Hi, we've got an order to fill: a rental firm that supplies FPV flying schools and small film crews wants its own 5-inch freestyle FPV quadcopter, about 1,500 a year. Students crash them and staff mend them on a folding table. A broken arm has to be replaceable with hex keys and no soldering. Hard landings are routine, so allow 20 g flat on the ground with everything aboard. Flying is outdoors in dry weather, with dust and cut grass about.

It flies on their six-cell packs: 25.2 V full, 215 g, XT60 plug, 20 mm strap. It also carries an action camera of up to 160 g on the usual three-prong mount with an M5 cross bolt. We want 14 N of thrust from each motor, and no more than 500 g without pack and action camera. It must lie in their 330 mm square case with the propellers on. Stick to the patterns they stock spares for: M5 propeller shafts, motors on four M3 at 16 mm across, boards on 30.5 mm, a 20 mm wide FPV camera, and the 33.5 mm square digital transmitter with M2 on 20 mm. Pilots should be able to set the FPV camera anywhere from 15 to 35 degrees up.

Build cost should stay under about $280, and the pieces that break most should be the cheap ones. We're equipped like any small drone maker: a mixed workshop, plus regular suppliers for castings, sheet metal, printing, rubber, machining, laminates, moulding, springs and board assembly.

---

**What the flying asks for**

1. **Loads.** With pack and action camera the craft weighs 450 + 215 + 160 = 825 g. Four motors at 14 N give 56 N, nearly seven times that weight. A flat 20 g landing puts 0.825 × 9.81 × 20 = 162 N on the ground, or 40 N under each motor. That landing, not thrust, sizes the arms.

2. **Motor spacing.** The propellers sweep 129 mm. I put the motors 161 mm apart fore and aft and 164 mm across, so the discs cover 290 × 293 mm. Filling the 330 mm case would allow about 200 mm spacing, but the longer arms would see some 30% more landing stress. Much closer doesn't work either, because the tips already pass the nose and tail by only 3 to 4 mm.

**A frame that breaks cheaply**

3. **Separate arms.** A one-piece cross would be lighter in screws, but one broken tip would scrap the whole frame. Four loose arms share one shape, two of them turned over, so the firm stocks one spare. Their roots meet at the centre and lock each other between a bottom plate and a middle plate.

4. **Laminate.** Carbon is the stiff choice. Phenolic laminate costs far less, and the cost aim together with frequent breakage decides for it. It also lets radio through.
   - The arms are 6 mm thick and 10.6 mm wide along the shank. In the landing, the section at the outer screw hole sees 40.5 N × 90.9 mm / 49.7 mm³ = 74 MPa, against roughly 100 MPa for the laminate, the peak at the hole's edge not counted. At 5 mm thick it would be 107 MPa.
   - The price is stiffness. With a modulus near 7 GPa the tip rises 14 × 71.9³ / (3 × 7,000 × 191) = 1.3 mm at full thrust, and with about 41 g of motor on it the arm rings near 80 Hz.

5. **Metal where threads are.** Laminate holds threads poorly, so the middle plate, the camera cheeks and the rear braces are 7075-T6. The outer arm screws run on into the feet of cheeks and braces, which ties cage, plates and arms together at four points.

6. **Pack on top.** Under the belly it would land first. On the roof it sits on rubber pads, and the strap passes under the 2 mm top plate through a notch in each side cover.

**Thrust from a 5-inch disc**

7. **Torque.** Ideal power for 14 N over a 129 mm disc is 14^1.5 / √(2 × 1.2 × 0.0131) ≈ 295 W. At half that efficiency the shaft needs 590 W, which is 0.18 N m at 31,000 rpm. A 2207 stator wound for 1960 KV gives 4.9 mN m an ampere, so 0.19 N m at 40 A. At 31,000 rpm the back-EMF is 15.8 V, well under the pack's 25.2 V. The motor's rated torque is 0.12 N m, so full thrust is for bursts.

8. **A motor that opens.** Complete motors would be simpler to buy. I build ours round a bought wound stator, so that one end screw frees the bell and a bent one is changed without touching the winding. The shaft journal is 3.99 mm in two shielded 4 × 9 × 4 bearings, and a spacer lets the end screw clamp the inner rings with little of its pull on the balls. The bell is an aluminium cap pressed into a mild steel ring with 14 bonded magnets.

9. **Propellers.** Three-bladed, in polycarbonate, clamped by a flanged M5 lock nut. There are two hands, two of each.

**Camera, tail and grass**

10. **Camera tilt.** The camera turns on one M2 screw each side in soft inserts that snap into the cheeks. Tightening the screws squeezes the inserts and holds the angle. A second screw head runs in an arc groove and stops the travel at 10 and 40 degrees.

11. **Soft ends.** The nose bumper with its camera prongs, the tail tray and the arm guards are TPU. The guards reach the ground first; tail skids and chin follow 0.3 to 0.4 mm later and share a hard landing. The tray also holds transmitter, capacitor and antennas, which saves several brackets.

12. **Wiring.** Each motor's three leads run on top of the arm under a cover, then climb through a notch in the middle plate to the speed controller, lowest in the stack. The 4 mm battery leads cross the transmitter in a 5 mm gap and are tied to a tongue on the tray, so a tug on the plug spares the solder pads. The video antennas' leads keep a spare loop, so the transmitter lifts out to be unplugged.

**How the pieces are made**

- Arms, bottom plate and top plate: cut flat from laminate sheet, all features square to the face or sunk into it.
- Middle plate, cheeks, braces: milled and anodised, with M3 threads in the metal.
- Motor base and cap: turned, then milled. Flux ring and spacer: turned. Shaft: turned, hardened and ground.
- Bumper, tray, guards, side covers, inserts: moulded TPU. At 1,500 sets a year the tools should pay back, which the costing has to show. Hidden steps lean 4 degrees where the mould halves shut.
- Propellers: moulded, then the bore is reamed and the trailing edges are cut back.
- Wire covers: sawn from ABS profile. Pads: die-cut rubber.
- Boards: our own layouts, etched and reflowed.
- Bought: stators, magnets, bearings, camera, transmitter, receiver, antennas, plug, capacitor, screws.

**Putting it together**

1. Stack screws into the middle plate; arms and bottom plate from below; inner arm screws.
2. Capacitor and battery leads soldered to the speed controller; the capacitor slides under the tray's bridge and snaps down; board and tray go on together; then the receiver.
3. Motors, guards, motor leads, wire covers.
4. Flight controller and nuts, transmitter, lead tie, braces.
5. Camera with cheeks and inserts, outer arm screws, side covers, top plate, bumper, pads.
6. Set the throttle limit in the flight controller, test without propellers, then fit them.

To change an arm, peel off its wire cover and undo its four motor screws, the eight arm screws, two chin screws and two front transmitter screws. The soft chin bends clear, the bottom plate comes down and the arm drops out. The leads stay soldered.

**Check against the brief**

- Mass, 500 g: met at an estimated 450 g, to be weighed.
- Case, 330 mm: met, 290 × 293 mm.
- Thrust, 14 N: to be tested. On paper the torque suffices by only about 5%, and that rests on the assumed efficiency. If the test falls short, stator or propeller must change.
- Supply, 25.2 V by XT60: fits. Four motors flat out draw at least 590 × 4 / 25.2 = 94 A, past the plug's 60 A rating, so full throttle must stay short. A student won't count the seconds, and an overheated plug beside a lithium pack can burn hands or start a fire. So the flight controller, which senses the current, has to pull the throttle back to 60 A after 2 seconds in all above it, and allow the next burst only after 10 seconds below 40 A. That limit isn't in the model yet. Burst upon burst then heats the plug like a steady √((2 × 94² + 10 × 40²) / 12) = 53 A; with 60 A in between it would be 67 A. At 60 A each motor still gives about 14 × (60 / 94)^(2/3) = 10 N. Whether such short bursts of 14 N are enough is a question for the firm, still open. Before any craft goes to the schools, how long the plug bears the real peak has to be measured, since motor losses and a sagging pack lift it above 94 A. If it doesn't bear 2 seconds, the burst is set shorter.
- 20 g landing: to be tested. If the arms carried it all they would have a margin of about a third on the section left beside the outer screw hole, but the hole's edge can double the stress and use that up. Before release the arm has to be widened there, or the share that chin and skids take shown to relieve it enough. The arms would also bend 40.5 × 85.4³ / (3 × 7,000 × 191) = 6 mm. That is more than the 3.5 mm under the belly, so chin, skids and perhaps screw heads strike too. An uneven landing may break an arm.
- Camera tilt, 15 to 35 degrees: met, 10 to 40.
- Strap, action camera and spares patterns: met. The strap notches are 20.7 mm wide 2 mm below the top plate, the prong gaps 3.2 mm, the cross hole 5.2 mm. Shafts are M5, motor holes 16 mm across, boards on 30.5 mm, the camera 20 mm wide, the transmitter 33.5 mm square with M2 on 20 mm.
- Pack: some 90 mm of roof is free for it; the firm has yet to tell us its length.
- Arm change with keys, no soldering: to be tried. It takes 16 screws, but the receiver sits on the bottom plate, and its leads must have enough slack to follow it down.
- Dust and grass: to be tested. The sides are covered, but nose and tail stay open for air. If grass reaches the boards, they need mesh.
- Cost, $280: not costed. Suppliers' quotes have to be added up before release, and must show that arms and propellers are among the cheap pieces. Phenolic laminate, one arm shape, sawn covers and the many-purpose tray serve it.

The main weak spot is arm stiffness. A resonance near 80 Hz may disturb the attitude control; if filtering doesn't cure it, the same outlines can be cut in carbon at a higher price.

design.py (build123d, millimetres) builds the pieces and their assembly, and ends with product, the parts list, where each made piece names the folder of its shop programs. Its other words: bodies: what moves as one, the first standing still; joins: how the copies of a body hold; joints: a tree, each at 0 in the pose drawn; holds_by: the pair that keeps a setting, or hand, or load; stops: copies that meet at the end of a range; cables: drawn only; order: each copy with the way it comes from, and how far; show: about six seconds of the product at work; in_place: wound, tied or threaded where it sits; yearly: how many are made in a year; spec: the ratings, loads, sizes and flows of such a product; drives: what moves each axis; tools: tool points with their payload; balances: it walks, flies, swims or balances; tolerances: datums, sizes and fits that matter, by piece. Part 1 of 2:

FILE: design.py
"""Five-inch freestyle FPV quadcopter. The nose points to -x, the left side is -y."""
from functools import cache
from math import atan2, cos, degrees, hypot, radians, sin, tan

from build123d import *


# ---- Layout
MOTOR_X, MOTOR_Y = 80.5, 82
REACH = hypot(MOTOR_X, MOTOR_Y)
ARM_ANGLE = degrees(atan2(MOTOR_Y, MOTOR_X))
CORNERS = [(-1, -1), (-1, 1), (1, 1), (1, -1)]  # front left, front right, rear right, rear left
SIDES = (-1, 1)  # left, right
BOTTOM_Z, BOTTOM_T, ARM_T, MID_T, TOP_T, PAD_T = 3.5, 2.5, 6, 2.5, 2, 1.5
ARM_Z = BOTTOM_Z + BOTTOM_T
DECK_Z = ARM_Z + ARM_T  # the face that motors and middle plate stand on
MID_Z = DECK_Z + MID_T
TOP_Z = 35.5
ROOF_Z = TOP_Z + TOP_T
BODY_HALF = 17.6
M2, M3, M5 = 2, 3, 5
M2_CLEAR, M3_CLEAR, M5_CLEAR = 2.2, 3.2, 5.2
SUNK_HEAD_D, SUNK_HEAD_RIM, SUNK_HEAD_H = 6, 0.2, 1.7  # head of a DIN 7991 M3 screw
SINK_D, STACK_SINK = SUNK_HEAD_D + 2 * SUNK_HEAD_RIM, 0.2  # it takes that head flush; the stack screws' heads lie deeper, clear of the arms
BUTTON_HEAD_D, HEAD_ROOM = 5.7, 6.1  # an M3 button head, and its recess
SHUT_ANGLE = 4  # hidden edges lean by this where a mould's halves shut on each other
SHUT = tan(radians(SHUT_ANGLE))

# ---- Arms: u runs out along the arm, v across it
ROOT_R, ROOT_GAP = 21.7, 0.05  # neighbouring roots meet out to this radius
WAIST = (24.4, 6.2, 25)  # u, v, radius
ARM_HALF, PLATE_END, PLATE_END_HALF = 5.3, 43, 5.7
INNER_BOLT, OUTER_BOLT = 13, 37.5
ROOT_NOSE = 4
MOTOR_NECK = [(-27, ARM_HALF, 60), (-10.5, 6.6, 2)]  # from the motor's axis
INNER_LUG = [(-7.7, 9.4, 1.5), (-3.6, 9.4, 1.5), (-1.5, 7.6, 1.6)]
ARM_TIP = [(1, 7.6, 1.6), (3.4, 9.7, 1.5), (8.6, 9.7, 1.5), (19.7, 3.7, 1.5)]
MOTOR_PCD, MOTOR_RELIEF = 16, 7  # motor pattern sold as 16 x 16: opposite holes lie 16 apart
TIP_HOLE_U, TIP_HOLE_D = 14.3, 2.6
GUARD_WALL, GUARD_SOLE, GUARD_PLAY, GUARD_EDGE = 1.2, 2.5, 0.2, 0.4
# Two opposite screws bear on the bare arm and clamp the motor; the other two bear on a web of the guard and hold that.
# With or without a guard, no tip comes nearer to the winding than 1
GUARD_WEB = 1
GUARD_FOOT_TOP = [(9, 8, 1), (20.4, 3.6, 2)]
GUARD_FOOT_END = [(10, 4.4, 1), (17, 2.4, 2)]
COVER_FROM, COVER_TO, COVER_H, COVER_WALL, COVER_ROOF, COVER_BEVEL = 45, 99, 3.4, 1.5, 1, 0.7

# ---- Plates
STACK_PITCH, STACK_BOSS_D, STACK_BOSS_H = 30.5, 6.4, 1.5  # 30.5 flight stack pattern
NOSE_X, NOSE_ROOT_X, TONGUE_X, CROTCH_R = -55, 25.7, 44, 4
CHIN_BOLT = (-51.7, 14)
BOTTOM_WINDOWS = [[(-48, 2.2, 1.6), (-33, 2.2, 1.6), (-44, 11.5, 1.6)], [(-28.5, 4, 1.6), (-28.5, 13, 1.6), (-39.5, 13, 1.6)]]
CENTRE_HOLE, MID_WINDOW_D, MID_WINDOWS = 8, 6, [(15.5, 0), (0, 15.5), (-15.5, 0), (0, -15.5)]
LEAD_NOTCH = [(33.2, 25.6, 0.8), (30.1, 26.4, 2.2), (30.1, 30.7, 1)]  # the motor leads climb through it
MID_BEVEL = 0.8
BLOCK_Z = 18.6
BLOCK_BASE = [(22.6, 30.1), (26.2, 33.7), (29.3, 30.8), (29.3, 30.1)]
BLOCK_TOP = [(24.2, 30.1), (24.8, 30.9), (29.3, 30.8), (29.3, 30.1)]
TOP_OUTLINE = [(-34.2, BODY_HALF, 1.5), (34, BODY_HALF, 2), (39, 13.7, 3), (58.5, 13.7, 2), (60.5, 15, 1), (67, 15, 2), (67, 6.6, 0.8), (59, 5.6, 2)]
NOSE_BOLTS = [(-44.7, 15), (-30.6, 14.3)]
TOP_BOLTS = [(31.2, 14.1), (62.3, 10.6)]
FRONT_PAD = [(-24.8, 4.6, 1), (-26.2, 6.6, 0.6), (-26.2, BODY_HALF, 0.6), (-13, BODY_HALF, 1), (-9.5, 13.8, 1), (10.5, 13.8, 1), (14.5, BODY_HALF, 1),
             (28, BODY_HALF, 0.6), (26.8, 14.2, 3), (27.8, 11.2, 0.6), (26, 9.6, 1)]
FRONT_PAD_WINDOWS = [(-15.4, 3, 19.4, 0.8), (6, 24.6, 15, 2)]  # x, length, width, corner radius
REAR_PAD = [(28.2, 8.8, 1), (30, 10.2, 1), (33.8, 10.2, 2), (36.2, 13.7, 0.6), (56.5, 13.7, 1), (59.8, 7.2, 2), (65.4, 6.8, 0.6), (63.8, 4.6, 1)]
REAR_PAD_WINDOWS = [(36, 5.4, 14, 1), (50.4, 14, 14.6, 2)]

# ---- Cage. A leg's rows are z, x from, x to, y inside, y outside
LEG_BEVEL = 0.9
CHEEK_IN = 11.6
CHEEK_FRONT = [(NOSE_X, ARM_Z), (-56.3, 15), (-56.3, 19), (-50.3, 31.5), (-48.3, ROOF_Z)]
CHEEK_WINDOW = [(-47.3, ARM_Z), (-47.3, 8.2, 0.8), (-53.7, 8.2, 2.1), (-53.7, 18.2, 4), (-47.2, 31.5, 3), (-39, 31.2, 12), (-33, 29)]
CHEEK_REAR_X, CHEEK_STEP_X = -26.7, -36.4
CHEEK_BOSS = (-48.7, 14.2, 16.4)  # rear x, top z, outer y
CHEEK_LEG = [(MID_Z, -29.2, -23.2, 23, 30), (17.4, -29.2, -23.2, 23, 30), (BLOCK_Z, -30.6, -23.2, 23, 30), (23, -31.9, -23.9, 22, 28.3), (29, -33.6, -25.2, 16.5, 24.6), (ROOF_Z, -36.2, CHEEK_REAR_X, 15, 19.9)]
CHEEK_FLARE = [(31.3, -42, -33.4, 21.2), (ROOF_Z, -40, -35.3, 19.6)]  # z, x from, x to, y at the leg
BRACE_LEG = [(MID_Z, 23.2, 29.2, 23, 30), (17.4, 23.2, 29.2, 23, 30), (BLOCK_Z, 23.2, 31.4, 23, 30), (24.5, 24.6, 32.4, 22, 28.2), (29, 26.2, 34, 19, 25.6),
             (32, 27.4, 36.5, 15.5, 23.6), (ROOF_Z, 27.4, 36, 14, 19.6)]
BEAM_Z, BRACE_END, LUG_X, LUG_Z = 31.4, 70.6, 67.2, 30.2
BEAM = [(27.4, 10.8, 2), (27.4, 19, 0), (35.5, 19.2, 4), (42.5, 15.5, 12), (60, 15.2, 0), (67.5, 15, 2), (BRACE_END, 13, 1), (BRACE_END, 6.4, 1), (59, 6.4, 2), (55.5, 10.8, 3)]
TAIL_BOLT = (9.4, 33.45)  # y, z
SEAT_PLAY = 0.1
FOOT_THREAD, CHIN_THREAD, LUG_THREAD, BRACE_THREAD, NOSE_THREADS = 5.8, 9, 4.6, 4.6, (7.4, 7.6)  # the chin's thread runs through its boss

# ---- Side covers. Rows are x at the top, x at the foot, then y at SIDE_LEVELS
SIDE_WALL, SIDE_TOP = 1.2, TOP_Z - 0.1
SIDE_LEVELS = (MID_Z, 17, 21.5, 28.5, 33, SIDE_TOP)
SIDE_ROWS = [(-26.2, -22.4, (29.6, 29.6, 28.2, 24.4, 21.8, 19.4)), (-21, -17.6, (29.4, 29.4, 27.8, 24.2, 22.4, 21)), (-14, -9, (23.6, 23.2, 22.3, 22.9, 22.7, 22.4)),
             (14, 10, (23.2, 23, 22.3, 22.9, 22.7, 22.2)), (21, 17.6, (29.4, 29.4, 27.4, 24.2, 22.4, 20.8)), (26.6, 22.4, (29.6, 29.6, 28.2, 25, 22, 19.4))]
STRAP_GAP = [(-11.8, TOP_Z + 1), (-8.3, 32.4), (11.5, 32.4), (11.5, TOP_Z + 1)]
SIDE_TAB_X, SIDE_TAB_W, SIDE_TAB_T, SIDE_TAB_PLAY = (-21.8, 22.4), 3.6, 1.4, 0.2
UPPER_TAB_Y, LOWER_TAB_X, LOWER_TAB_Y = 15.4, (-17, 17), 22.4
TAB_BARB, BARB_ROOM = 0.8, 1.1  # each tab's barb faces inboard and catches in a recess on the far side of its plate
SIDE_RIBS_X, SIDE_RIB_W, SIDE_RIB_Z, SIDE_RIB_H = (-19, -16, -13), 0.8, (29.4, 32.8), 0.8
SIDE_BEADS_Z, SIDE_BEAD_X, SIDE_POSTS_X = (22.4, 28.2), (-12.5, 12.6), (-17.6, 12.6)
USB_WINDOW, USB_WINDOW_X = (16, 7.4), -1.6  # for the USB plug and the boot button, right cover only

# ---- Camera and its inserts
PIVOT_X, PIVOT_Z, CAMERA_TILT, TILT_RANGE = -47, 20, 25, 15
CAMERA_W, CAMERA_H, CAMERA_FRONT, CAMERA_BACK, LENS_RISE = 20, 20, -3, 10.3, 2.7  # 20 mm camera mount
LENS_FRONT, LENS_R, GLASS_R, GLASS_T, RING_NOTCH = -10.9, 11.3, 7.4, 1, (4.6, 3, 0.5)
STOP_R, STOP_ANGLE, STOP_HEAD, STOP_PLAY = 8.6, 35, 3.8, 0.2
INSERT_EAR, INSERT_BEND_X, INSERT_GRIP = 3, -42, 0.03
BARB, BARB_RAMP, BARB_PLAY = 0.6, 1, 0.1
INSERT_ROWS = [(ARM_Z, -30.8, 22), (17.5, -30.8, 26.6), (23, -32.1, 25), (32, -34.7, 19.6)]  # z, x and y of the rear edge
INSERT_FOOT = [(-29, 29), (-29, 17.6), (-34.8, 17), (-38.4, ARM_Z)]
INSERT_BOSS = [(-54, 15.8), (-54, 32), (-37, 32), (-35, 26), (-35, 16), (-42, 13)]
INSERT_EYE = [(-52, 19.2, 2.2), (-42.8, 29, 1.4), (-41.8, 13.8, 1.4)]

# ---- Nose bumper. Rows are z, x of the face, half width, corner bevel
BUMPER_T, BUMPER_REAR, BUMPER_HALF = 2.8, -26.3, 18.9
BUMPER_TOP = ROOF_Z + BUMPER_T
BUMPER_ROWS = [(0.4, -55, 17.4, 2), (3, -58.4, 17.8, 2.8), (8, -61, 17.4, 4), (15.5, -64, 17.3, 2.4), (20, -63.4, 17.3, 2), (23, -61.6, 13.6, 1.2), (28.5, -58.4, 13.6, 1.2),
               (31, -56.8, BUMPER_HALF, 2), (35, -54.4, BUMPER_HALF, 1.6), (ROOF_Z, -51.6, BUMPER_HALF, 2.4), (BUMPER_TOP, -48.6, BUMPER_HALF, 2.2)]
CHIN_X = -46
BUMPER_WAIST = [(-42.5, BUMPER_HALF + 0.1), (-39.5, 16.8), (-37.5, 16.8), (-34.5, BUMPER_HALF + 0.1)]
BUMPER_SKIRT = [(-51, 30.5), (-49.8, 30.5), (-46, 33.4), (-42.6, ROOF_Z), (-49, ROOF_Z)]
LENS_WINDOW = (22.6, 11.6, 38.6, 7)  # width, z from, z to, corner radius
BUMPER_CORES = [(13.9, 15.6, 2, 9, -60.6), (0, 8.2, 21, 2.2, -58.8)]  # y, z, width, height, x of the floor
PRONG_X, PRONG_Z, PRONG_R, PRONG_T, PRONG_GAP, PRONG_HALF = -37.6, 49.6, 7.5, 3, 3.2, 9.7  # three-prong action camera mount
PRONG_BASE, PRONG_BLEND = (-46.8, -27.4), 1.5
NUT_BOSS_R, NUT_BOSS_H, NUT_AF, NUT_DEPTH = 6.4, 1.5, 8.1, 3.6

# ---- Tail tray. Rows are x, floor z, floor half width, widest z, widest y
TRAY_RIM_Z, TRAY_RIM_Y, TRAY_SHOULDER_Z, TRAY_FLOOR = 28, 18.8, 22, 1.5
TRAY_ROWS = [(33.4, ARM_Z, 13, 14, 19), (39, ARM_Z, 13.5, 16, 23), (47, ARM_Z, 14, 16, 22.6), (55, 9.6, 15.4, 18, 20.4), (67, 11, 15.4, 19, 19.3), (72.8, 13, 10, 19, 12.6)]
TRAY_WALL, POCKET_PLAY = 2, 0.2
TRAY_CORES = [(43.8, 19.9, 11.5, 1.5, 23), (69.2, 6.8, 1.6, 6, 25.5)]  # x, y, length, width, top: slots from below that keep the walls even
FLOOR_VENT = (5, 9)  # over the dipole: its lead comes in, and air passes under the transmitter
SADDLES_X, SADDLE_T, SADDLE_HALF, SADDLE_LIP, SADDLE_GRIP = (35, 45), 1.6, 6.6, 2, 0.3  # they grip the capacitor's can
BRIDGE = (29.5, 32, 26, TRAY_RIM_Z)  # x from, x to, z from, z to: it carries the tongue that the battery leads are tied to
TRAY_MOUTH = [TRAY_ROWS[0][:2], BRIDGE[1:3]]  # the walls' front ends lean forward from the floor to the bridge
TONGUE_T, TONGUE_HALF, TONGUE_HEAD = 2, 5.4, 1.2
DIPOLE_X, DIPOLE_Y, DIPOLE_Z, DIPOLE_D, DIPOLE_L, DIPOLE_HUB = 50.5, 4, 4.8, 2.6, 30, (4, 6, 3.6)  # the receiver's antenna, across the tray's underside
CLIP_Y, CLIP_W, CLIP_WALL, CLIP_GRIP, CLIP_MOUTH = 7, 3, 1.2, 0.2, 1.6
SKID, SKID_Y = [(54, 12), (64.5, 0.3, 1.5), (77, 0.3, 2), (75.2, 8, 6), (70, 16), (66, 12)], (11.4, 15.6)
EAR_T, EAR_R = 2.2, 3.4
TRAY_CORNER, TRAY_CORNER_H = [(62.5, 17.2), (62.5, TRAY_RIM_Y), (67, TRAY_RIM_Y), (70, 15.4), (67, 15.4), (67, 17.2)], 3  # the rim rises round the transmitter's rear corners
VTX_X, VTX_Z, VTX_SIZE, VTX_H, VTX_PITCH, VTX_BOSS_D = 49.8, 17.5, 33.5, 13, 20, 5.6  # 20 x 20 transmitter pattern
VTX_FINS, VTX_FIN_PITCH, VTX_FIN_GAP, VTX_FIN_H = 11, 2.7, 1.6, 2
VTX_SEATS = (BOTTOM_Z, 11)  # where the front and the rear screws bear
MAST_FOOT, MAST_LEAN, MAST_D, MAST_L, MAST_GRIP = (70.6, 22.5), 29, 3, 42.5, 14.5
STUB_FOOT, STUB_LEAN, STUB_L = (70.5, 15.9), 100, 2.5
ANTENNA_D, ANTENNA_TIP_D, ANTENNA_L, ANTENNA_SKIRT = 14, 12.6, 17.5, 4
ANTENNA_COLLAR, FLUTE_R, FLUTE_AT, FLUTE_FROM = (4.6, 2), 1.1, 6.8, 5
CRADLE_R, CRADLE_L, CRADLE_MOUTH, CRADLE_GRIP = 8.7, 17.5, 9, 0.6
KEY_PLAY, KEY_L = 0.2, 3  # keys in the cradle catch the closed ends of the cap's flutes
MAST_BOSS_R, MAST_BORE = 3.6, 2.7
MAST_SLIT = 1.2
FERRULE_D, FERRULE_L = 3.9, 2.5  # crimped on the mast's foot, it catches under its socket
RECEIVER, RECEIVER_X, RECEIVER_SOCKET = (11, 16, 3), -31.5, (-1.5, 4.6)  # on the bottom plate, behind the camera
SOCKET_D, SOCKET_H, COAX_PLUG_D, COAX_PLUG_H, COAX_TAIL, COAX_D = 2, 1.2, 2.8, 1.9, 3, 0.8  # U.FL
VTX_SOCKET, VTX_RECESS = (13, 4.4), (12, 14, 2.2)  # two sockets in a recess under the transmitter's rear edge
CAP_D, CAP_L, CAP_X, CAP_Z, CAP_LEAD_D, CAP_PITCH = 10, 20, 27.5, 12.2, 0.8, 5
CAP_LIFT = 5  # so far above its place, the can passes under the tray's bridge and over its saddles
PLUG_X, PLUG_Z, PLUG_W, PLUG_T, PLUG_H, PLUG_SHEATH, PLUG_PITCH, PLUG_PIN_D = 75.6, 48.6, 15.6, 8.2, 22.3, 10.4, 7.2, 3.5  # XT60
PLUG_DEPTH, PIN_SLIT = 8, (0.3, 5)
BATTERY_LEAD_D, BATTERY_BEND = 4, 12  # 12 AWG silicone wire; the 5 mm gap over the transmitter also takes the 4.5 kind
BATTERY_LEAD_Z, PLUG_APPROACH = (VTX_Z + VTX_H + TOP_Z) / 2, 36  # height over the transmitter, slope towards the plug
TIE_LEAN, TIE_Y, TIE_W, TIE_T, TIE_HEAD = 45, 5.6, 2.5, 1, (3.4, 3.6, 4.4)
COAX_SLOT = (74.4, 4.4)  # x of its rear end, width

# ---- Board stack
BOARD_T, BOARD_HOLE = 1.6, 4
GROMMET_D, GROMMET_SHORT, GROMMET_LONG = 6, 1.7, 2.4
GROMMET_H = GROMMET_SHORT + BOARD_T + GROMMET_LONG
STACK_Z = MID_Z + STACK_BOSS_H
ESC_Z, FC_Z = STACK_Z + GROMMET_SHORT, STACK_Z + GROMMET_H + GROMMET_LONG
ESC_L, ESC_W, FC_SIZE, BOARD_CORNER = 50, 41, 37, 2.5
PHASE_X, PHASE_Y, PHASE_HOLE = (10.25, 6.15, 2.05), 18.6, 1.3
RECEIVER_PADS = [(16.6, -6.3 - 1.5 * k) for k in range(4)]
BATTERY_X, BATTERY_Y, BATTERY_HOLE, CAP_HOLE_X = 21.6, 6.4, 2.9, 23.4
TIE_AT = (BATTERY_X + BATTERY_BEND * (1 - cos(radians(TIE_LEAN))), BATTERY_LEAD_Z - BATTERY_BEND * (1 - sin(radians(TIE_LEAN))))

# ---- Wires. A motor's three leads leave their cover side by side, and follow these ways to the speed controller
LEAD_D, LEAD_PITCH, SIGNAL_D, SOCKET_PITCH = 1.7, 1.8, 0.8, 1  # 20 and 28 AWG silicone wire; JST SH sockets
LEAD_FAN = 56
LEAD_WAYS = [[(35, 33.5, 13.5), (33.4, 29.5, 13), (33.3, 24.4, 13.4), (31.9, 20.2, 15.6), (28.2, 17.9, 19.8), (23.6, 17.5, 21.1), (19, 18.6, 20.7), (14.5, 19.5, 20.5)],
             [(34.8, 36.1, 12.9), (31.8, 30, 13.4), (32.2, 25.2, 15.3), (31.8, 22, 17.5), (29.2, 19.6, 20.8), (24.6, 18.8, 22.6), (17.2, 19.9, 23.7), (11.8, 18.5, 22.8)],
             [(33.7, 38.1, 12.9), (30.7, 32, 13.8), (30.6, 28.9, 15.3), (30.2, 23.2, 16.7), (27.8, 20, 18.5), (22.8, 19.5, 21.1), (19.1, 20.8, 22.1), (11.6, 20.3, 22.2), (7.6, 19.9, 22.1)]]

# ---- Motor, z from its mounting face
BELL_D, RING_Z, RING_H = 27.9, 5, 10
RING_BORE = 25.3  # the wall carries the magnets' flux below the steel's knee
RIM_Z = RING_Z + RING_H
BEARING_D, BEARING_BORE, BEARING_W, BEARING_INNER, BEARING_OUTER = 9, 4, 4, 5.6, 6  # 684 bearing
BEARING_Z = (2, 10.5)
TUBE_D, TUBE_BORE, TUBE_SHOULDER_D, TUBE_TOP = 11, 8, 12.4, BEARING_Z[1] + BEARING_W
LUG_T, LUG_W, LUG_R, BASE_HUB_D = 3.6, 5, 11, 14
STATOR_D, STATOR_Z, STATOR_H, TEETH, TOOTH_W, YOKE_R, SHOE_T, SLOT_MOUTH = 22, 6.7, 7, 12, 1.7, 6.6, 0.8, 1.3
COIL_R, COIL_W, COIL_END = (6.9, 10), (3.2, 4.7), 1.7
MAGNETS, MAGNET_ARC, AIR_GAP, BOND = 14, 21, 0.2, 0.02
SPIGOT_L, SPIGOT_BORE, RIM_H, RIM_BEVEL, RIM_R = 1.3, 23.6, 1.4, 0.6, 12.4
COMB_L, COMB_PLAY, RING_PRESS = 2.5, 0.15, 0.05  # the spigot runs on as a tooth between each two magnets; play in degrees a side
COMB_Z = RIM_Z - SPIGOT_L - COMB_L
SEAT_D, SEAT_Z, CROWN_Z, CAP_UNDER_Z, CAP_UNDER_R = 11, 19.8, 19, 15.9, 10.4
SPOKE_PAIRS, SPOKE_SPLAY, SPOKE_W, WINDOW_R, WINDOW_CORNER = 6, 13, 1.1, (6.3, SPIGOT_BORE / 2), 0.8
SHAFT_TOP, SHAFT_THREAD_Z, COLLAR_D, SHAFT_HOLLOW, SHAFT_HOLLOW_L, CLAMP_GAP = 34.3, 25.5, 5.6, 2.5, 10, 0.3
SHAFT_FOOT = BEARING_Z[0] + CLAMP_GAP  # the end screw draws washer, inner rings and spacer against the collar
SPACER_Z, SPACER_D, SPACER_BORE, SPACER_STEP = (BEARING_Z[0] + BEARING_W, BEARING_Z[1]), 7.6, 4.1, 0.5  # the base's bore keeps it in line until the shaft is in
SPACER_MATCH = 0.02  # plus or minus, on the spacer's length and on each shoulder's height in the base, so that the end screw's pull stays off the balls
FLANGE_D, FLANGE_T = 7, 1  # under the cap, it takes the nut's pull
SHAFT_PRESS = 0.03  # a seat ground to h6 in a bore reamed to H7: the cap holds the shaft while the lock nut is run on or off
SEAT_PRESS, END_SCREW, END_SCREW_DEPTH = 0.012, 2.5, 5.5
JOURNAL_D = BEARING_BORE - 0.01  # ground to g5: the bell slides into its bearings by hand, and draws out once its end screw is out
WASHER_D, WASHER_T = 5.6, 0.5
LEAD_IN = 0.3

# ---- Propeller, 5.1 x 4.4 inch. Rows are radius, leading edge y and z, trailing edge y and z, greatest thickness, thickness of the trailing edge
HUB_D, HUB_H, HUB_BORE, BLADES, DRAFT = 13.4, 7, 5.03, 3, 1  # reamed for the M5 shaft
BLADE_EDGE = 0.5  # the trailing edge ends in a land that neither tears nor chips
BLADE_ROWS = [(4, 3.2, 5.6, -3.0, 1.4, 2.8, 1.25), (9, 5.2, 6.8, -4.3, 1.0, 2.5, 1.25), (14, 6.1, 7.5, -6.2, 0.7, 2.1, 1), (19, 6.2, 7.6, -7.0, 0.7, 1.8, 0.6), (28, 5.8, 7.0, -6.5, 1.2, 1.6, BLADE_EDGE),
              (40, 5.6, 6.1, -5.3, 1.7, 1.35, BLADE_EDGE), (50, 5.0, 5.3, -4.3, 2.0, 1.2, BLADE_EDGE), (58, 4.0, 4.6, -3.4, 2.2, 1.2, BLADE_EDGE), (62.4, 2.7, 4.0, -3.0, 2.3, 1.15, BLADE_EDGE), (64.6, -0.2, 3.1, -2.7, 2.3, 1.1, BLADE_EDGE)]
BLADE_FULLNESS = [(0, 0), (0.02, 0.36), (0.12, 0.8), (0.32, 1), (0.55, 0.87), (0.8, 0.47), (1, 0)]  # share of the chord, share of the thickness
# The melt fills nothing under 1, so the face is moulded full towards the trailing edge and cut back when the hub is reamed
MOULDED_EDGE = 1.25
BLADE_CAMBER = 0.05
HUB_POCKET_R, HUB_POCKET_W, HUB_POCKET_ARC, HUB_POCKET_H = 4.55, 1.3, 20, 4.5
NUT_FLANGE_D, NUT_FLANGE_T, NUT_HEX_H, NUT_H = 11.8, 1, 5, 7


# ---- Sketch helpers
def outline(points, plane=Plane.XY):
    """A polygon on a plane; a third number rounds that corner."""
    area = sum(a[0] * b[1] - a[1] * b[0] for a, b in zip(points, [*points[1:], points[0]]))
    with BuildSketch(plane) as sketch:
        Polygon(*[p[:2] for p in (points if area > 0 else points[::-1])], align=None)
        for x, y, *radius in points:
            if radius and radius[0]:
                fillet(sketch.vertices().sort_by_distance((x, y, 0))[0], radius[0])
    return sketch.sketch


def both_sides(half):
    """A half outline and its mirror image across the first axis."""
    return [*half, *[(p[0], -p[1], *p[2:]) for p in half[::-1]]]


def level(z):
    return Plane.XY.offset(z)


def side_plane(y):
    """Sketches are x, z; the normal is -y."""
    return Plane.XZ.offset(-y)


def end_plane(x):
    """Sketches are y, z; the normal is +x."""
    return Plane.YZ.offset(x)


def on_arm(u, v=0, *radius):
    """A point of the rear right arm in the frame's x and y."""
    c, s = cos(radians(ARM_ANGLE)), sin(radians(ARM_ANGLE))
    return (u * c - v * s, u * s + v * c, *radius)


def four(x, y):
    return [(sx * x, sy * y) for sx, sy in CORNERS]


def pairs(points):
    return [(x, side * y) for x, y in points for side in SIDES]


def leaning(foot, lean):
    """The plane at an antenna's foot; its normal leans aft from upright."""
    return Plane((foot[0], 0, foot[1]), x_dir=(0, 1, 0), z_dir=(sin(radians(lean)), 0, cos(radians(lean))))


def leg_section(z, x0, x1, y0, y1):
    b = LEG_BEVEL
    return outline([(x0, y0), (x1, y0), (x1, y1 - b), (x1 - b, y1), (x0 + b, y1), (x0, y1 - b)], level(z))


def tab_slots(xs, y, z, barb=0):
    """Slots for the side covers' tabs; with barb, the wider recesses that their barbs catch in."""
    with BuildSketch(level(z)) as slots:
        with Locations(*pairs([(x, y - barb / 2) for x in xs])):
            RectangleRounded(SIDE_TAB_W + SIDE_TAB_T + 2 * SIDE_TAB_PLAY, SIDE_TAB_T + 2 * SIDE_TAB_PLAY + barb, 0.8)
    return slots.sketch


def cross_half(notch=None):
    """The right half of the X that the two clamp plates share, from the rear."""
    u, v, r = WAIST
    quarter = [on_arm(u, -v, r), *(notch or [on_arm(PLATE_END, -PLATE_END_HALF, 1)]), on_arm(PLATE_END, PLATE_END_HALF, 1), on_arm(u, v, r)]
    return [*quarter, *[(-x, y, r) for x, y, r in quarter[::-1]]]


STACK_HOLES = four(STACK_PITCH / 2, STACK_PITCH / 2)
INNER_HOLES, OUTER_HOLES = four(*on_arm(INNER_BOLT)), four(*on_arm(OUTER_BOLT))
VTX_HOLES = pairs([(VTX_X + way * VTX_PITCH / 2, VTX_PITCH / 2) for way in (-1, 1)])
MOTOR_HOLES = four(*[MOTOR_PCD / 2 * cos(radians(45))] * 2)
MOTOR_SEATS = [(u, v, 0 if u * v > 0 else -GUARD_WEB) for u, v in MOTOR_HOLES]  # from the arm's underside
UP, OUT, AFT = (0, 0, 1), (0, 1, 0), (1, 0, 0)
ON_FLOOR = (Align.CENTER, Align.CENTER, Align.MIN)


# ---- Carbon frame
def make_arm():
    """The roots of the four arms meet along x = 0 and y = 0; two of them lie turned over."""
    def seam(angle, r):
        return r * cos(radians(angle)) + ROOT_GAP, r * sin(radians(angle))
    half = [WAIST, (PLATE_END + 7, ARM_HALF), *[(REACH + u, v, r) for u, v, r in MOTOR_NECK + INNER_LUG + ARM_TIP]]
    left, right = 90 - ARM_ANGLE, -ARM_ANGLE
    with BuildPart() as arm:
        extrude(outline([seam(left, ROOT_NOSE), seam(left, ROOT_R), *both_sides(half), seam(right, ROOT_R), seam(right, ROOT_NOSE)]), ARM_T / 2, both=True)
        with Locations((INNER_BOLT, 0), (OUTER_BOLT, 0), *[(REACH + u, v) for u, v in MOTOR_HOLES]):
            Hole(M3_CLEAR / 2)
        with Locations((REACH, 0)):
            Hole(MOTOR_RELIEF / 2)
        with Locations((REACH + TIP_HOLE_U, 0)):
            Hole(TIP_HOLE_D / 2)
    return arm.part


def make_bottom_plate():
    crotch, *clamp, _ = cross_half()
    nose = [(-NOSE_ROOT_X, BODY_HALF, CROTCH_R), (NOSE_X, BODY_HALF, 1.5)]
    tongue = [(TONGUE_X, crotch[1], 3), (*crotch[:2], CROTCH_R)]  # carries the tail tray
    with BuildPart() as plate:
        with BuildSketch():
            add(outline(both_sides([*tongue, *clamp, *nose])))
            for window in BOTTOM_WINDOWS:
                for side in SIDES:
                    add(outline([(x, side * y, r) for x, y, r in window]), mode=Mode.SUBTRACT)
        extrude(amount=BOTTOM_T)
        Hole(CENTRE_HOLE / 2)
        with Locations(*INNER_HOLES, *OUTER_HOLES, *pairs([CHIN_BOLT])):
            Hole(M3_CLEAR / 2)
        with Locations(*VTX_HOLES[:2]):
            Hole(M2_CLEAR / 2)
    return plate.part


def make_top_plate():
    with BuildPart() as plate:
        extrude(outline(both_sides(TOP_OUTLINE)), TOP_T)
        with Locations(*pairs(NOSE_BOLTS[1:])):
            Hole(M3_CLEAR / 2)
        with Locations(level(TOP_T)), Locations(*pairs(TOP_BOLTS)):
            CounterSinkHole(M3_CLEAR / 2, SINK_D / 2, counter_sink_angle=90)
        extrude(tab_slots(SIDE_TAB_X, UPPER_TAB_Y, 0), TOP_T, mode=Mode.SUBTRACT)
        extrude(tab_slots(SIDE_TAB_X, UPPER_TAB_Y, TOP_T, TAB_BARB), -BARB_ROOM, mode=Mode.SUBTRACT)
    return plate.part


# ---- Aluminium cage, built where it stands in the frame
def make_middle_plate():
    with BuildPart() as plate:
        extrude(outline(both_sides(cross_half(LEAD_NOTCH)), level(DECK_Z)), MID_T)
        chamfer(plate.edges().group_by(Axis.Z)[-1], MID_BEVEL)
        for sx, sy in CORNERS:  # blocks that back the legs' feet
            base, top = [[(sx * x, sy * y) for x, y in points] for points in (BLOCK_BASE, BLOCK_TOP)]
            loft([outline(base, level(MID_Z - MID_BEVEL)), outline(top, level(BLOCK_Z))], ruled=True)
        with BuildSketch(level(MID_Z)):  # bosses that lengthen the threads
            for inner, outer in zip(INNER_HOLES, STACK_HOLES):
                SlotCenterPoint((Vector(inner) + Vector(outer)) / 2, outer, STACK_BOSS_D)
        extrude(amount=STACK_BOSS_H)
        with Locations(*INNER_HOLES):
            Hole(M3 / 2)
        with Locations(*OUTER_HOLES):
            Hole(M3_CLEAR / 2)
        with Locations(*[Location((x, y, DECK_Z), (180, 0, 0)) for x, y in STACK_HOLES]):
            CounterSinkHole(M3 / 2, SINK_D / 2 + STACK_SINK, counter_sink_angle=90)
        Hole(CENTRE_HOLE / 2)
        with Locations(*MID_WINDOWS):
            Hole(MID_WINDOW_D / 2)
        extrude(tab_slots(LOWER_TAB_X, LOWER_TAB_Y, DECK_Z), MID_T, mode=Mode.SUBTRACT)
        extrude(tab_slots(LOWER_TAB_X, LOWER_TAB_Y, DECK_Z, TAB_BARB), BARB_ROOM, mode=Mode.SUBTRACT)
    return plate.part


def make_right_cheek():
    boss_x, boss_z, boss_y = CHEEK_BOSS
    frame = [*CHEEK_FRONT, (CHEEK_REAR_X, ROOF_Z), (CHEEK_REAR_X, CHEEK_WINDOW[-1][1]), *CHEEK_WINDOW[::-1]]
    pillar = CHEEK_WINDOW[2][0]
    boss = [(NOSE_X + 0.5, ARM_Z), (NOSE_X + 0.5, boss_z + 2.2), (pillar, boss_z + 2.2), (pillar, boss_z, 2.1), (boss_x, boss_z, 2), (boss_x, ARM_Z)]
    with BuildPart() as cheek:
        extrude(outline(frame, side_plane(CHEEK_IN)), BODY_HALF - CHEEK_IN, dir=OUT)
        extrude(outline(boss, side_plane(CHEEK_IN)), boss_y - CHEEK_IN, dir=OUT)
        loft([leg_section(*row) for row in CHEEK_LEG], ruled=True)
        loft([outline([(x0, BODY_HALF - 1), (x1 + 1, BODY_HALF - 1), (x1 + 1, y), (x1, y), (x0, BODY_HALF)], level(z)) for z, x0, x1, y in CHEEK_FLARE], ruled=True)
        seat = [(CHEEK_STEP_X, ROOF_Z + 1), (CHEEK_STEP_X, TOP_Z, 2.1), (0, TOP_Z), (0, ROOF_Z + 1)]  # for the top plate
        extrude(outline(seat, side_plane(0)), BODY_HALF + SEAT_PLAY, dir=OUT, mode=Mode.SUBTRACT)
        for (x, y), z, depth in zip(NOSE_BOLTS, (ROOF_Z, TOP_Z), NOSE_THREADS):
            with Locations((x, y, z)):
                Hole(M3 / 2, depth)
        for (x, y), z, depth in ((OUTER_HOLES[1], MID_Z, FOOT_THREAD), (CHIN_BOLT, ARM_Z, CHIN_THREAD)):
            with Locations((x, y, z)):
                Cylinder(M3 / 2, depth, align=ON_FLOOR, mode=Mode.SUBTRACT)
    return cheek.part


def make_left_cheek():
    return mirror(make_right_cheek(), Plane.XZ)


def make_right_brace():
    with BuildPart() as brace:
        extrude(outline(BEAM, level(BEAM_Z)), ROOF_Z - BEAM_Z)
        extrude(outline([(LUG_X, BEAM[7][1]), BEAM[7], BEAM[6], (LUG_X + 1, 14), (LUG_X, 14)], level(LUG_Z)), BEAM_Z - LUG_Z)
        chamfer(brace.edges().group_by(Axis.Z)[-1].sort_by(Axis.X)[-1], LEG_BEVEL)
        loft([leg_section(*row) for row in BRACE_LEG], ruled=True)
        with BuildSketch(level(TOP_Z)):  # seat for the top plate
            add(outline(both_sides([*TOP_OUTLINE[:4], (61.5, 17), (TOP_OUTLINE[5][0], 17)])))
            offset(amount=SEAT_PLAY)
        extrude(amount=TOP_T, mode=Mode.SUBTRACT)
        with Locations(level(TOP_Z)), Locations(*TOP_BOLTS):
            Hole(M3 / 2, BRACE_THREAD)
        with Locations((*OUTER_HOLES[2], MID_Z)):
            Cylinder(M3 / 2, FOOT_THREAD, align=ON_FLOOR, mode=Mode.SUBTRACT)
        with Locations(end_plane(BRACE_END)), Locations(TAIL_BOLT):
            Hole(M3 / 2, LUG_THREAD)
    return brace.part


def make_left_brace():
    return mirror(make_right_brace(), Plane.XZ)


# ---- Soft covers, built where they stand in the frame
def side_room(inset):
    """All that lies inboard of a right side cover's outer face, moved in by inset."""
    with BuildPart() as room:
        sections = []
        for x_top, x_foot, ys in SIDE_ROWS:
            lean = (x_top - x_foot) / (SIDE_TOP - MID_Z)
            plane = Plane((x_foot, 0, MID_Z), x_dir=OUT, z_dir=(1, 0, -lean))
            rises = [(z - MID_Z) * hypot(1, lean) for z in SIDE_LEVELS]
            sections.append(outline([(5, 0), *[(y - inset, h) for y, h in zip(ys, rises)], (5, rises[-1])], plane))
        loft(sections, ruled=True)
    return room.part


def barbed_tab(y, root, far):
    """Section of a tab that enters a plate at the height root and ends just short of its far face."""
    way, inner, outer = (1 if far > root else -1), y - SIDE_TAB_T / 2, y + SIDE_TAB_T / 2
    catch, tip = far - way * (BARB_ROOM - 0.05), far - way * 0.05
    return [(outer, root), (outer, tip), (inner + 0.2, tip), (inner - TAB_BARB, catch + way * 0.3), (inner - TAB_BARB, catch), (inner, catch), (inner, root)]


def tab_foot(x):
    """Plan of the foot that ties a lower tab to the wall, widening outward."""
    inner, outer = LOWER_TAB_Y - SIDE_TAB_T / 2, 32
    half = [(SIDE_TAB_W / 2, inner), (SIDE_TAB_W / 2 + (outer - inner) * SHUT, outer)]
    return outline([*[(x + w, y) for w, y in half], *[(x - w, y) for w, y in half[::-1]]], level(MID_Z))


def make_side_cover(usb):
    with BuildPart(mode=Mode.PRIVATE) as ribs:
        with BuildSketch(side_plane(0)):
            with Locations(*[(x, sum(SIDE_RIB_Z) / 2) for x in SIDE_RIBS_X]):
                Rectangle(SIDE_RIB_W, SIDE_RIB_Z[1] - SIDE_RIB_Z[0])
            with Locations(*[(sum(SIDE_BEAD_X) / 2, z) for z in SIDE_BEADS_Z]):
                Rectangle(SIDE_BEAD_X[1] - SIDE_BEAD_X[0], SIDE_WALL)
            with Locations((SIDE_BEAD_X[1], SIDE_BEADS_Z[0] - SIDE_WALL / 2)):
                Rectangle(SIDE_WALL, TOP_Z, align=(Align.CENTER, Align.MIN))
        extrude(amount=40, dir=OUT)
        add(side_room(-SIDE_RIB_H), mode=Mode.INTERSECT)
    with BuildPart() as cover:
        add(side_room(0))
        add(ribs.part)
        add(side_room(SIDE_WALL), mode=Mode.SUBTRACT)
        extrude(outline(STRAP_GAP, side_plane(0)), 40, dir=OUT, mode=Mode.SUBTRACT)
        under, edge = TOP_Z - 1.8, BODY_HALF + 0.2
        post = [(21.5, under), (20.4, TOP_Z + 1.2, 0.5), (edge, TOP_Z + 1.2)]
        for x in SIDE_POSTS_X:  # they lean on the top plate's edge
            extrude(outline([(edge, TOP_Z - 0.4), (20, under), (22, under), (21.6, TOP_Z + 1.2, 0.5), (edge, TOP_Z + 1.2)], end_plane(x)), SIDE_WALL / 2 + 0.1, both=True)
        for x in SIDE_TAB_X:  # hooks into the top plate
            hook = [(UPPER_TAB_Y - SIDE_TAB_T / 2, under), *post, (edge, TOP_Z), *barbed_tab(UPPER_TAB_Y, TOP_Z, ROOF_Z)[:-1]]
            extrude(outline(hook, end_plane(x)), SIDE_TAB_W / 2, both=True)
        for x in LOWER_TAB_X:  # hooks into the middle plate
            with BuildPart(mode=Mode.PRIVATE) as tab:
                extrude(tab_foot(x), SIDE_TAB_T)
                add(side_room(SIDE_WALL / 2), mode=Mode.INTERSECT)
                extrude(outline(barbed_tab(LOWER_TAB_Y, MID_Z, DECK_Z), end_plane(x)), SIDE_TAB_W / 2, both=True)
            add(tab.part)
        if usb:
            with BuildSketch(side_plane(0)):
                with Locations((USB_WINDOW_X, FC_Z + BOARD_T + 1.6)):
                    RectangleRounded(*USB_WINDOW, 2)
            extrude(amount=40, dir=OUT, mode=Mode.SUBTRACT)
    return cover.part


def make_right_side_cover():
    return make_side_cover(usb=True)


def make_left_side_cover():
    return mirror(make_side_cover(usb=False), Plane.XZ)


def insert_room(inset):
    """All that lies inboard of a right camera insert's outer face, moved in by inset."""
    face = BODY_HALF - inset
    with BuildPart() as room:
        loft([outline([(-58, 5), (x, 5), (x, y - inset * 1.3), (INSERT_BEND_X, face), (-58, face)], level(z)) for z, x, y in INSERT_ROWS], ruled=True)
    return room.part


def insert_outline():
    with BuildSketch(side_plane(0)) as window:
        add(outline([*CHEEK_WINDOW, *INSERT_FOOT]))
        offset(amount=INSERT_GRIP, kind=Kind.INTERSECTION)
    return window.sketch


def make_right_camera_insert():
    boss_y, inside = CHEEK_BOSS[2], CAMERA_W / 2
    with BuildPart() as insert:
        add(insert_room(0))
        add(insert_room(BODY_HALF - boss_y), mode=Mode.SUBTRACT)
        extrude(outline(INSERT_BOSS, side_plane(inside)), BODY_HALF - inside - 0.5, dir=OUT)
        extrude(insert_outline(), 40, dir=OUT, mode=Mode.INTERSECT)
        extrude(outline(INSERT_EYE, side_plane(inside + INSERT_EAR)), 10, dir=OUT, mode=Mode.SUBTRACT)
        with BuildSketch(side_plane(0)):  # the eye is open but for the pivot's ear
            add(outline(INSERT_EYE))
            add(outline([(-55, 24.5), (-44.2, 24.5, 2), (-44.2, 15), (-55, 15)]), mode=Mode.SUBTRACT)
            with Locations((PIVOT_X, PIVOT_Z)):
                Circle(M2_CLEAR / 2)
        extrude(amount=20, dir=OUT, mode=Mode.SUBTRACT)
        land = CHEEK_IN - inside - BARB_PLAY
        corners = [Vector(x, inside, z) for x, z, _ in CHEEK_WINDOW[3:6]]
        for a, b in zip(corners, corners[1:]):  # barbs that catch behind the cheek
            section = outline([(0, -0.4), (0, 0), (BARB_RAMP, BARB), (land, BARB), (land, -0.4)], Plane((a + b) / 2, x_dir=OUT, z_dir=b - a))
            extrude(section, (b - a).length / 4, both=True)
        sweep_angle = TILT_RANGE - degrees(STOP_PLAY / STOP_R)
        with BuildSketch(side_plane(inside)):  # the stop screw's head runs in this groove
            with BuildLine(mode=Mode.PRIVATE):
                track = CenterArc((PIVOT_X, PIVOT_Z), STOP_R, STOP_ANGLE - CAMERA_TILT - sweep_angle, 2 * sweep_angle)
            SlotArc(track, STOP_HEAD + 2 * STOP_PLAY)
        extrude(amount=M2 + 0.4, dir=OUT, mode=Mode.SUBTRACT)
    return insert.part


def make_left_camera_insert():
    return mirror(make_right_camera_insert(), Plane.XZ)


def bumper_room():
    """Side outline of what the bumper wraps: bottom plate and cheeks."""
    return [(0, BOTTOM_Z), (NOSE_X, BOTTOM_Z), *CHEEK_FRONT, (0, ROOF_Z)]

def make_nose_bumper():
    width, low, high, corner = LENS_WINDOW
    with BuildPart() as nose:
        loft([outline(both_sides([(x, half - b), (x + b, half), (CHIN_X, half)]), level(z)) for z, x, half, b in BUMPER_ROWS], ruled=True)
        extrude(outline(both_sides([(CHIN_X, BUMPER_HALF), (BUMPER_REAR, BUMPER_HALF, 1.5)]), level(ROOF_Z)), BUMPER_T)
        extrude(outline(bumper_room(), side_plane(0)), 25, both=True, mode=Mode.SUBTRACT)
        for side in SIDES:
            extrude(outline(BUMPER_SKIRT, side_plane(side * BUMPER_HALF)), BUMPER_HALF - BODY_HALF - SEAT_PLAY, dir=(0, -side, 0))
            extrude(outline([(x, side * y) for x, y in BUMPER_WAIST], level(ROOF_Z)), BUMPER_T, mode=Mode.SUBTRACT)
        with BuildSketch(end_plane(-70)):
            with Locations((0, (low + high) / 2)):
                RectangleRounded(width, high - low, corner)
        extrude(amount=50, mode=Mode.SUBTRACT)
        for y, z, core_w, core_h, x in BUMPER_CORES:
            with BuildSketch(end_plane(x)):
                with Locations(*{(side * y, z) for side in SIDES}):
                    RectangleRounded(core_w, core_h, 0.8)
            extrude(amount=NOSE_X - x, mode=Mode.SUBTRACT)
        with BuildPart(mode=Mode.PRIVATE) as prongs:
            with BuildSketch(side_plane(0)):
                with BuildLine():
                    CenterArc((PRONG_X, PRONG_Z), PRONG_R, 10, 160)
                    Line((PRONG_BASE[0], BUMPER_TOP), (PRONG_BASE[1], BUMPER_TOP))
                    for x, angle in zip(PRONG_BASE, (170, 10)):
                        Line((x, BUMPER_TOP), (PRONG_X + PRONG_R * cos(radians(angle)), PRONG_Z + PRONG_R * sin(radians(angle))))
                make_face()
            extrude(amount=PRONG_HALF, both=True)
            chamfer(prongs.edges().filter_by(lambda e: abs(e.center().Y) > PRONG_HALF - 0.01 and e.center().Z > BUMPER_TOP + 1), 1)
            with Locations(*[(PRONG_X, side * (PRONG_T + PRONG_GAP) / 2, PRONG_Z - PRONG_R - 0.6) for side in SIDES]):
                Box(30, PRONG_GAP, 20, align=ON_FLOOR, mode=Mode.SUBTRACT)
            with Locations(side_plane(-PRONG_HALF)), Locations((PRONG_X, PRONG_Z)):
                Cone(NUT_BOSS_R, NUT_BOSS_R - 1, NUT_BOSS_H, align=ON_FLOOR)
                Hole(M5_CLEAR / 2)
            with BuildSketch(side_plane(-PRONG_HALF - NUT_BOSS_H)):  # pocket for the cross bolt's M5 nut
                with Locations((PRONG_X, PRONG_Z)):
                    RegularPolygon(NUT_AF / 2, 6, major_radius=False, rotation=30)
            extrude(amount=-NUT_DEPTH, mode=Mode.SUBTRACT)
        add(prongs.part)
        for side in SIDES:  # blends at the outer prongs' roots
            with BuildSketch(end_plane(PRONG_BASE[0] + PRONG_BLEND)):
                with Locations((side * (PRONG_HALF + PRONG_BLEND / 2), BUMPER_TOP + PRONG_BLEND / 2)):
                    Rectangle(PRONG_BLEND, PRONG_BLEND)
                with Locations((side * (PRONG_HALF + PRONG_BLEND), BUMPER_TOP + PRONG_BLEND)):
                    Circle(PRONG_BLEND, mode=Mode.SUBTRACT)
            extrude(amount=PRONG_BASE[1] - PRONG_BASE[0] - 2 * PRONG_BLEND)
        with Locations(level(BUMPER_TOP)), Locations(*pairs(NOSE_BOLTS)):
            Hole(M3_CLEAR / 2, BUMPER_T)
        with Locations(*pairs([CHIN_BOLT])):  # the chin hooks on the heads of two screws that bear on the bare plate
            Cylinder(BUTTON_HEAD_D / 2, BOTTOM_Z, align=ON_FLOOR, mode=Mode.SUBTRACT)
    return nose.part


def coax_room():
    """The slot, open below, in which the antennas' leads reach the transmitter; its roof is square to the mast, and a drafted notch takes it through the well's floor."""
    x0, (x1, width) = VTX_X + POCKET, COAX_SLOT
    roof = [(x, MAST_FOOT[1] + (MAST_FOOT[0] - x) * tan(radians(MAST_LEAN))) for x in (x1, x0)]
    top = roof[1][1]
    with BuildPart() as room:
        extrude(outline([(x0 - top * SHUT, 0), (x0, 0), (x0, top)], side_plane(0)), width, both=True)
        extrude(outline([(-width / 2 - top * SHUT, 0), (width / 2 + top * SHUT, 0), (width / 2, top), (-width / 2, top)], end_plane(x0)), width, both=True, mode=Mode.INTERSECT)
        extrude(outline([(x0, 0), (x1, 0), *roof], side_plane(0)), width / 2, both=True)
    return room.part


POCKET = VTX_SIZE / 2 + POCKET_PLAY
MAST, STUB, TIE = leaning(MAST_FOOT, MAST_LEAN), leaning(STUB_FOOT, STUB_LEAN), leaning(TIE_AT, TIE_LEAN)


def tray_loft(sections):
    """sections: x, and the right half's corners from the floor up."""
    with BuildPart() as body:
        loft([outline([*half, *[(-y, z) for y, z in half[::-1]]], end_plane(x)) for x, half in sections], ruled=True)
    return body.part


def tray_well(grow=0):
    """The hollow of the tray, open ahead and above: the transmitter's pocket, and under it a floor that follows the outside."""
    half, sections = POCKET + grow, []
    for x, floor_z, floor_y, wide_z, wide_y in TRAY_ROWS[:-1]:
        foot_y, foot_z = floor_y - TRAY_WALL / 3 + grow, floor_z + TRAY_FLOOR - grow
        rise = min((half - foot_y) * (wide_z - floor_z) / (wide_y - floor_y), VTX_Z - foot_z)
        sections.append((min(x, VTX_X + half), [(foot_y, foot_z), (half, foot_z + rise), (half + 0.2, TRAY_RIM_Z + 5)]))
    return tray_loft([(BRIDGE[1], sections[0][1]), *sections])


def tray_cores():
    with BuildPart() as cores:
        for x, y, length, width, top in TRAY_CORES:
            with BuildSketch(level(top)):
                with Locations(*pairs([(x, y)])):
                    RectangleRounded(length, width, 0.7)
            extrude(amount=-top, taper=-DRAFT)
    return cores.part


def tie_bridge():
    """A bar across the tray's mouth, and on it a tongue under the battery leads, with a head that keeps the tie on."""
    x0, x1, z0, z1 = BRIDGE
    face, back = -BATTERY_LEAD_D / 2 - 0.3, -BATTERY_LEAD_D / 2 - TONGUE_T

    def at(depth, along):
        point = TIE.from_local_coords((0, depth, along))
        return point.X, point.Z
    ends = TIE_W / 2 + 0.1, -TIE_W / 2 - 0.1, -TIE_W / 2 - 0.1 - TONGUE_HEAD
    root = at(face, ends[0])
    with BuildPart() as bridge:
        extrude(outline([(x0, z0), (x1, z0), (x1, z1), (x0, z1)], side_plane(0)), TRAY_RIM_Y - 0.2, both=True)
        with Locations(*pairs([(x1 + 0.5, (POCKET + TRAY_RIM_Y) / 2)])), Locations((0, 0, z0)):
            Box(2, TRAY_RIM_Y - POCKET - 0.4, z1 - z0, align=ON_FLOOR)
        extrude(outline([at(face, ends[1]), root, (x0, root[1] + 0.6), (x1, root[1] + 0.6), (x1, z1), (x0, z1), at(back, ends[0] + 0.3), at(back, ends[1])], side_plane(0)), TONGUE_HALF, both=True)
        extrude(outline([at(depth, along) for depth, along in ((face, ends[1]), (back, ends[1]), (back, ends[2]), (face, ends[2]))], side_plane(0)), TIE_Y + BATTERY_LEAD_D / 2 + TIE_T, both=True)
    return bridge.part


def make_tail_tray():
    seat = STUB.offset(STUB_L)
    with BuildPart(mode=Mode.PRIVATE) as room:
        add(tray_well())
        with BuildSketch(level(VTX_Z)):  # posts that carry the transmitter, each ribbed to the wall
            with Locations(*VTX_HOLES):
                Circle(VTX_BOSS_D / 2)
            with Locations(*[(x, y * 1.5) for x, y in VTX_HOLES]):
                Rectangle(TRAY_WALL * 0.8, VTX_PITCH / 2)
        extrude(amount=-VTX_Z, taper=-DRAFT / 2, mode=Mode.SUBTRACT)
        with Locations(*[(x, 0, 0) for x in SADDLES_X]):
            Box(SADDLE_T, 2 * SADDLE_HALF, CAP_Z + SADDLE_LIP, align=ON_FLOOR, mode=Mode.SUBTRACT)
        with Locations(end_plane(CAP_X)), Locations((0, CAP_Z)):
            Cylinder((CAP_D - SADDLE_GRIP) / 2, CAP_L, align=ON_FLOOR)
    with BuildPart() as tray:
        rows = [(BRIDGE[1], *TRAY_ROWS[0][1:]), *TRAY_ROWS]
        add(tray_loft([(x, [(floor_y, floor_z), (wide_y, wide_z), (wide_y, TRAY_SHOULDER_Z), (min(TRAY_RIM_Y, wide_y - 0.2), TRAY_RIM_Z)]) for x, floor_z, floor_y, wide_z, wide_y in rows]))
        extrude(outline([*TRAY_MOUTH, (BRIDGE[1], ARM_Z)], side_plane(0)), 2 * TRAY_RIM_Y, both=True, mode=Mode.SUBTRACT)
        for side in SIDES:
            extrude(outline(SKID, side_plane(side * SKID_Y[0])), SKID_Y[1] - SKID_Y[0], dir=(0, side, 0))
            extrude(outline([(x, side * y) for x, y in TRAY_CORNER], level(TRAY_RIM_Z)), TRAY_CORNER_H)
            y, z = TAIL_BOLT
            ear = [(y - EAR_R, TRAY_RIM_Z), (y + EAR_R - 0.4, TRAY_RIM_Z), (y + EAR_R - 0.4, z + EAR_R, 2.8), (y - EAR_R, z + EAR_R, 2.8)]
            extrude(outline([(side * p[0], *p[1:]) for p in ear], end_plane(BRACE_END)), EAR_T)
            with BuildSketch(side_plane(DIPOLE_Y + side * CLIP_Y)):  # clips for the dipole
                with Locations((DIPOLE_X, DIPOLE_Z - DIPOLE_D / 2)):
                    Rectangle(DIPOLE_D + 2 * CLIP_WALL, 2 * DIPOLE_D + 0.4, align=(Align.CENTER, Align.MIN))
                with Locations((DIPOLE_X, DIPOLE_Z)):
                    Circle((DIPOLE_D - CLIP_GRIP) / 2, mode=Mode.SUBTRACT)
                    Rectangle(CLIP_MOUTH, DIPOLE_D, align=(Align.CENTER, Align.MAX), mode=Mode.SUBTRACT)
            extrude(amount=CLIP_W / 2, both=True)
        with BuildSketch(MAST):
            RegularPolygon(MAST_BOSS_R + 1, 6, rotation=30)
        extrude(amount=MAST_GRIP)
        with BuildSketch(STUB):
            Circle(CRADLE_R)
        extrude(amount=CRADLE_L)
        with BuildPart(mode=Mode.PRIVATE) as bore:  # the second antenna snaps in here: the bore is tight, and narrows with its cap
            grip, start = CRADLE_GRIP / 2, FLUTE_FROM + KEY_PLAY
            revolve(turned([(0, 0), (ANTENNA_D / 2 - grip, 0), (ANTENNA_D / 2 - grip, ANTENNA_SKIRT), (ANTENNA_TIP_D / 2 - grip, ANTENNA_L), (0, ANTENNA_L)]), Axis.Z)
            with Locations(level(start)), PolarLocations(FLUTE_AT, 2):
                Cone(FLUTE_R - KEY_PLAY, KEY_PLAY, KEY_L, align=ON_FLOOR, mode=Mode.SUBTRACT)
        add(seat.location * bore.part, mode=Mode.SUBTRACT)
        with BuildSketch(seat):
            Rectangle(CRADLE_MOUTH, CRADLE_R + 0.5, align=(Align.CENTER, Align.MIN))
        extrude(amount=CRADLE_L, mode=Mode.SUBTRACT)
        add(room.part, mode=Mode.SUBTRACT)
        add(tray_cores(), mode=Mode.SUBTRACT)
        add(tie_bridge())
        with BuildSketch():
            with Locations((DIPOLE_X, DIPOLE_Y)):
                RectangleRounded(*FLOOR_VENT, 1.5)
        extrude(amount=VTX_Z, mode=Mode.SUBTRACT)
        with Locations(*VTX_HOLES):
            Hole(M2_CLEAR / 2)
        with Locations(*VTX_HOLES[2:]):
            Cylinder(M2 + 0.2, VTX_SEATS[1], align=ON_FLOOR, mode=Mode.SUBTRACT)
        with Locations(end_plane(BRACE_END + EAR_T)), Locations(*[(side * TAIL_BOLT[0], TAIL_BOLT[1]) for side in SIDES]):
            Hole(M3_CLEAR / 2, EAR_T)
        add(coax_room(), mode=Mode.SUBTRACT)
        add(mast_room(), mode=Mode.SUBTRACT)
    return tray.part


def mast_room():
    """The mast's socket and the slit behind it, which runs down into the cradle's mouth."""
    foot, top = MAST.origin, MAST.offset(MAST_GRIP + 1).origin
    with BuildPart() as room:
        with Locations(MAST):
            Cylinder(MAST_BORE / 2, MAST_GRIP + 1, align=ON_FLOOR)
        slit = [(foot.X, foot.Z), (foot.X + 2, STUB_FOOT[1] + 3), (top.X + 2 * MAST_BOSS_R, STUB_FOOT[1] + 3), (top.X + 2 * MAST_BOSS_R, top.Z), (top.X, top.Z)]
        extrude(outline(slit, side_plane(0)), MAST_SLIT / 2, both=True)
    return room.part


def guard_outline(grow):
    with BuildSketch() as plan:
        add(outline(both_sides([(MOTOR_NECK[1][0], MOTOR_NECK[1][1], 1), *INNER_LUG, *ARM_TIP])))
        offset(amount=grow)
    return plan.sketch


def make_arm_guard():
    """Origin: on the motor's axis, at the arm's underside."""
    with BuildPart() as guard:
        with BuildSketch(level(-GUARD_SOLE)):
            add(guard_outline(GUARD_WALL + GUARD_PLAY))
            with Locations((ARM_TIP[0][0], 0)):
                Rectangle(40, 40, align=(Align.MIN, Align.CENTER), mode=Mode.INTERSECT)
        extrude(amount=GUARD_SOLE + ARM_T)
        chamfer([e for z in (0, -1) for e in guard.edges().group_by(Axis.Z)[z] if e.center().X > ARM_TIP[0][0] + 0.01], GUARD_EDGE)
        extrude(guard_outline(GUARD_PLAY), ARM_T, mode=Mode.SUBTRACT)
        extrude(guard_outline(0.6), -GUARD_SOLE)
        loft([outline(both_sides(GUARD_FOOT_END), level(-ARM_Z)), outline(both_sides(GUARD_FOOT_TOP), level(-GUARD_SOLE))], ruled=True)
        Hole(MOTOR_RELIEF / 2)
        with Locations(*MOTOR_HOLES):
            Hole(M3_CLEAR / 2)
        with Locations(*MOTOR_SEATS):
            Cylinder(HEAD_ROOM / 2, ARM_Z, align=(Align.CENTER, Align.CENTER, Align.MAX), mode=Mode.SUBTRACT)
    return guard.part


def wire_cover_section():
    inner, roof = ARM_HALF - COVER_WALL, COVER_H - COVER_ROOF
    half = [(inner, roof), (inner, 0), (ARM_HALF, 0), (ARM_HALF, COVER_H - COVER_BEVEL), (ARM_HALF - COVER_BEVEL, COVER_H)]
    return [*half, *[(-y, z) for y, z in half[::-1]]]


def make_wire_cover():
    with BuildPart() as cover:
        extrude(outline(wire_cover_section(), end_plane(COVER_FROM)), COVER_TO - COVER_FROM)
    return cover.part


def make_pad(half, windows):
    with BuildPart() as pad:
        with BuildSketch():
            add(outline(both_sides(half)))
            for x, length, width, corner in windows:
                with Locations((x, 0)):
                    RectangleRounded(length, width, corner, mode=Mode.SUBTRACT)
        extrude(amount=PAD_T)
    return pad.part


def make_front_pad():
    return make_pad(FRONT_PAD, FRONT_PAD_WINDOWS)


def make_rear_pad():
    return make_pad(REAR_PAD, REAR_PAD_WINDOWS)


# ---- Motor
def turned(profile):
    return outline(profile, Plane.XZ)


def base_outside():
    r = TUBE_D / 2
    return [(r - LEAD_IN, TUBE_TOP), (r, TUBE_TOP - LEAD_IN), (r, STATOR_Z), (TUBE_SHOULDER_D / 2, STATOR_Z), (TUBE_SHOULDER_D / 2, LUG_T), (LUG_R, LUG_T), (LUG_R, 0)]


def base_inside():
    seat, bore, low, high = (BEARING_D - SEAT_PRESS) / 2, TUBE_BORE / 2, BEARING_Z[0] + BEARING_W, BEARING_Z[1]
    return [(seat + LEAD_IN, 0), (seat, LEAD_IN), (seat, low), (bore, low), (bore, high), (seat, high), (seat, TUBE_TOP - LEAD_IN), (seat + LEAD_IN, TUBE_TOP)]


def make_motor_base():
    with BuildPart() as base:
        revolve(turned(base_outside() + base_inside()), Axis.Z)
        with BuildSketch() as lugs:
            Circle(BASE_HUB_D / 2)
            with PolarLocations(0, 2, 45, 180):
                Rectangle(2 * LUG_R + 2, LUG_W)
            fillet(lugs.vertices().filter_by(lambda p: hypot(p.X, p.Y) < LUG_R), 2.1)
        extrude(amount=TUBE_TOP, mode=Mode.INTERSECT)
        with Locations(*MOTOR_HOLES):
            Hole(M3 / 2)
    return base.part
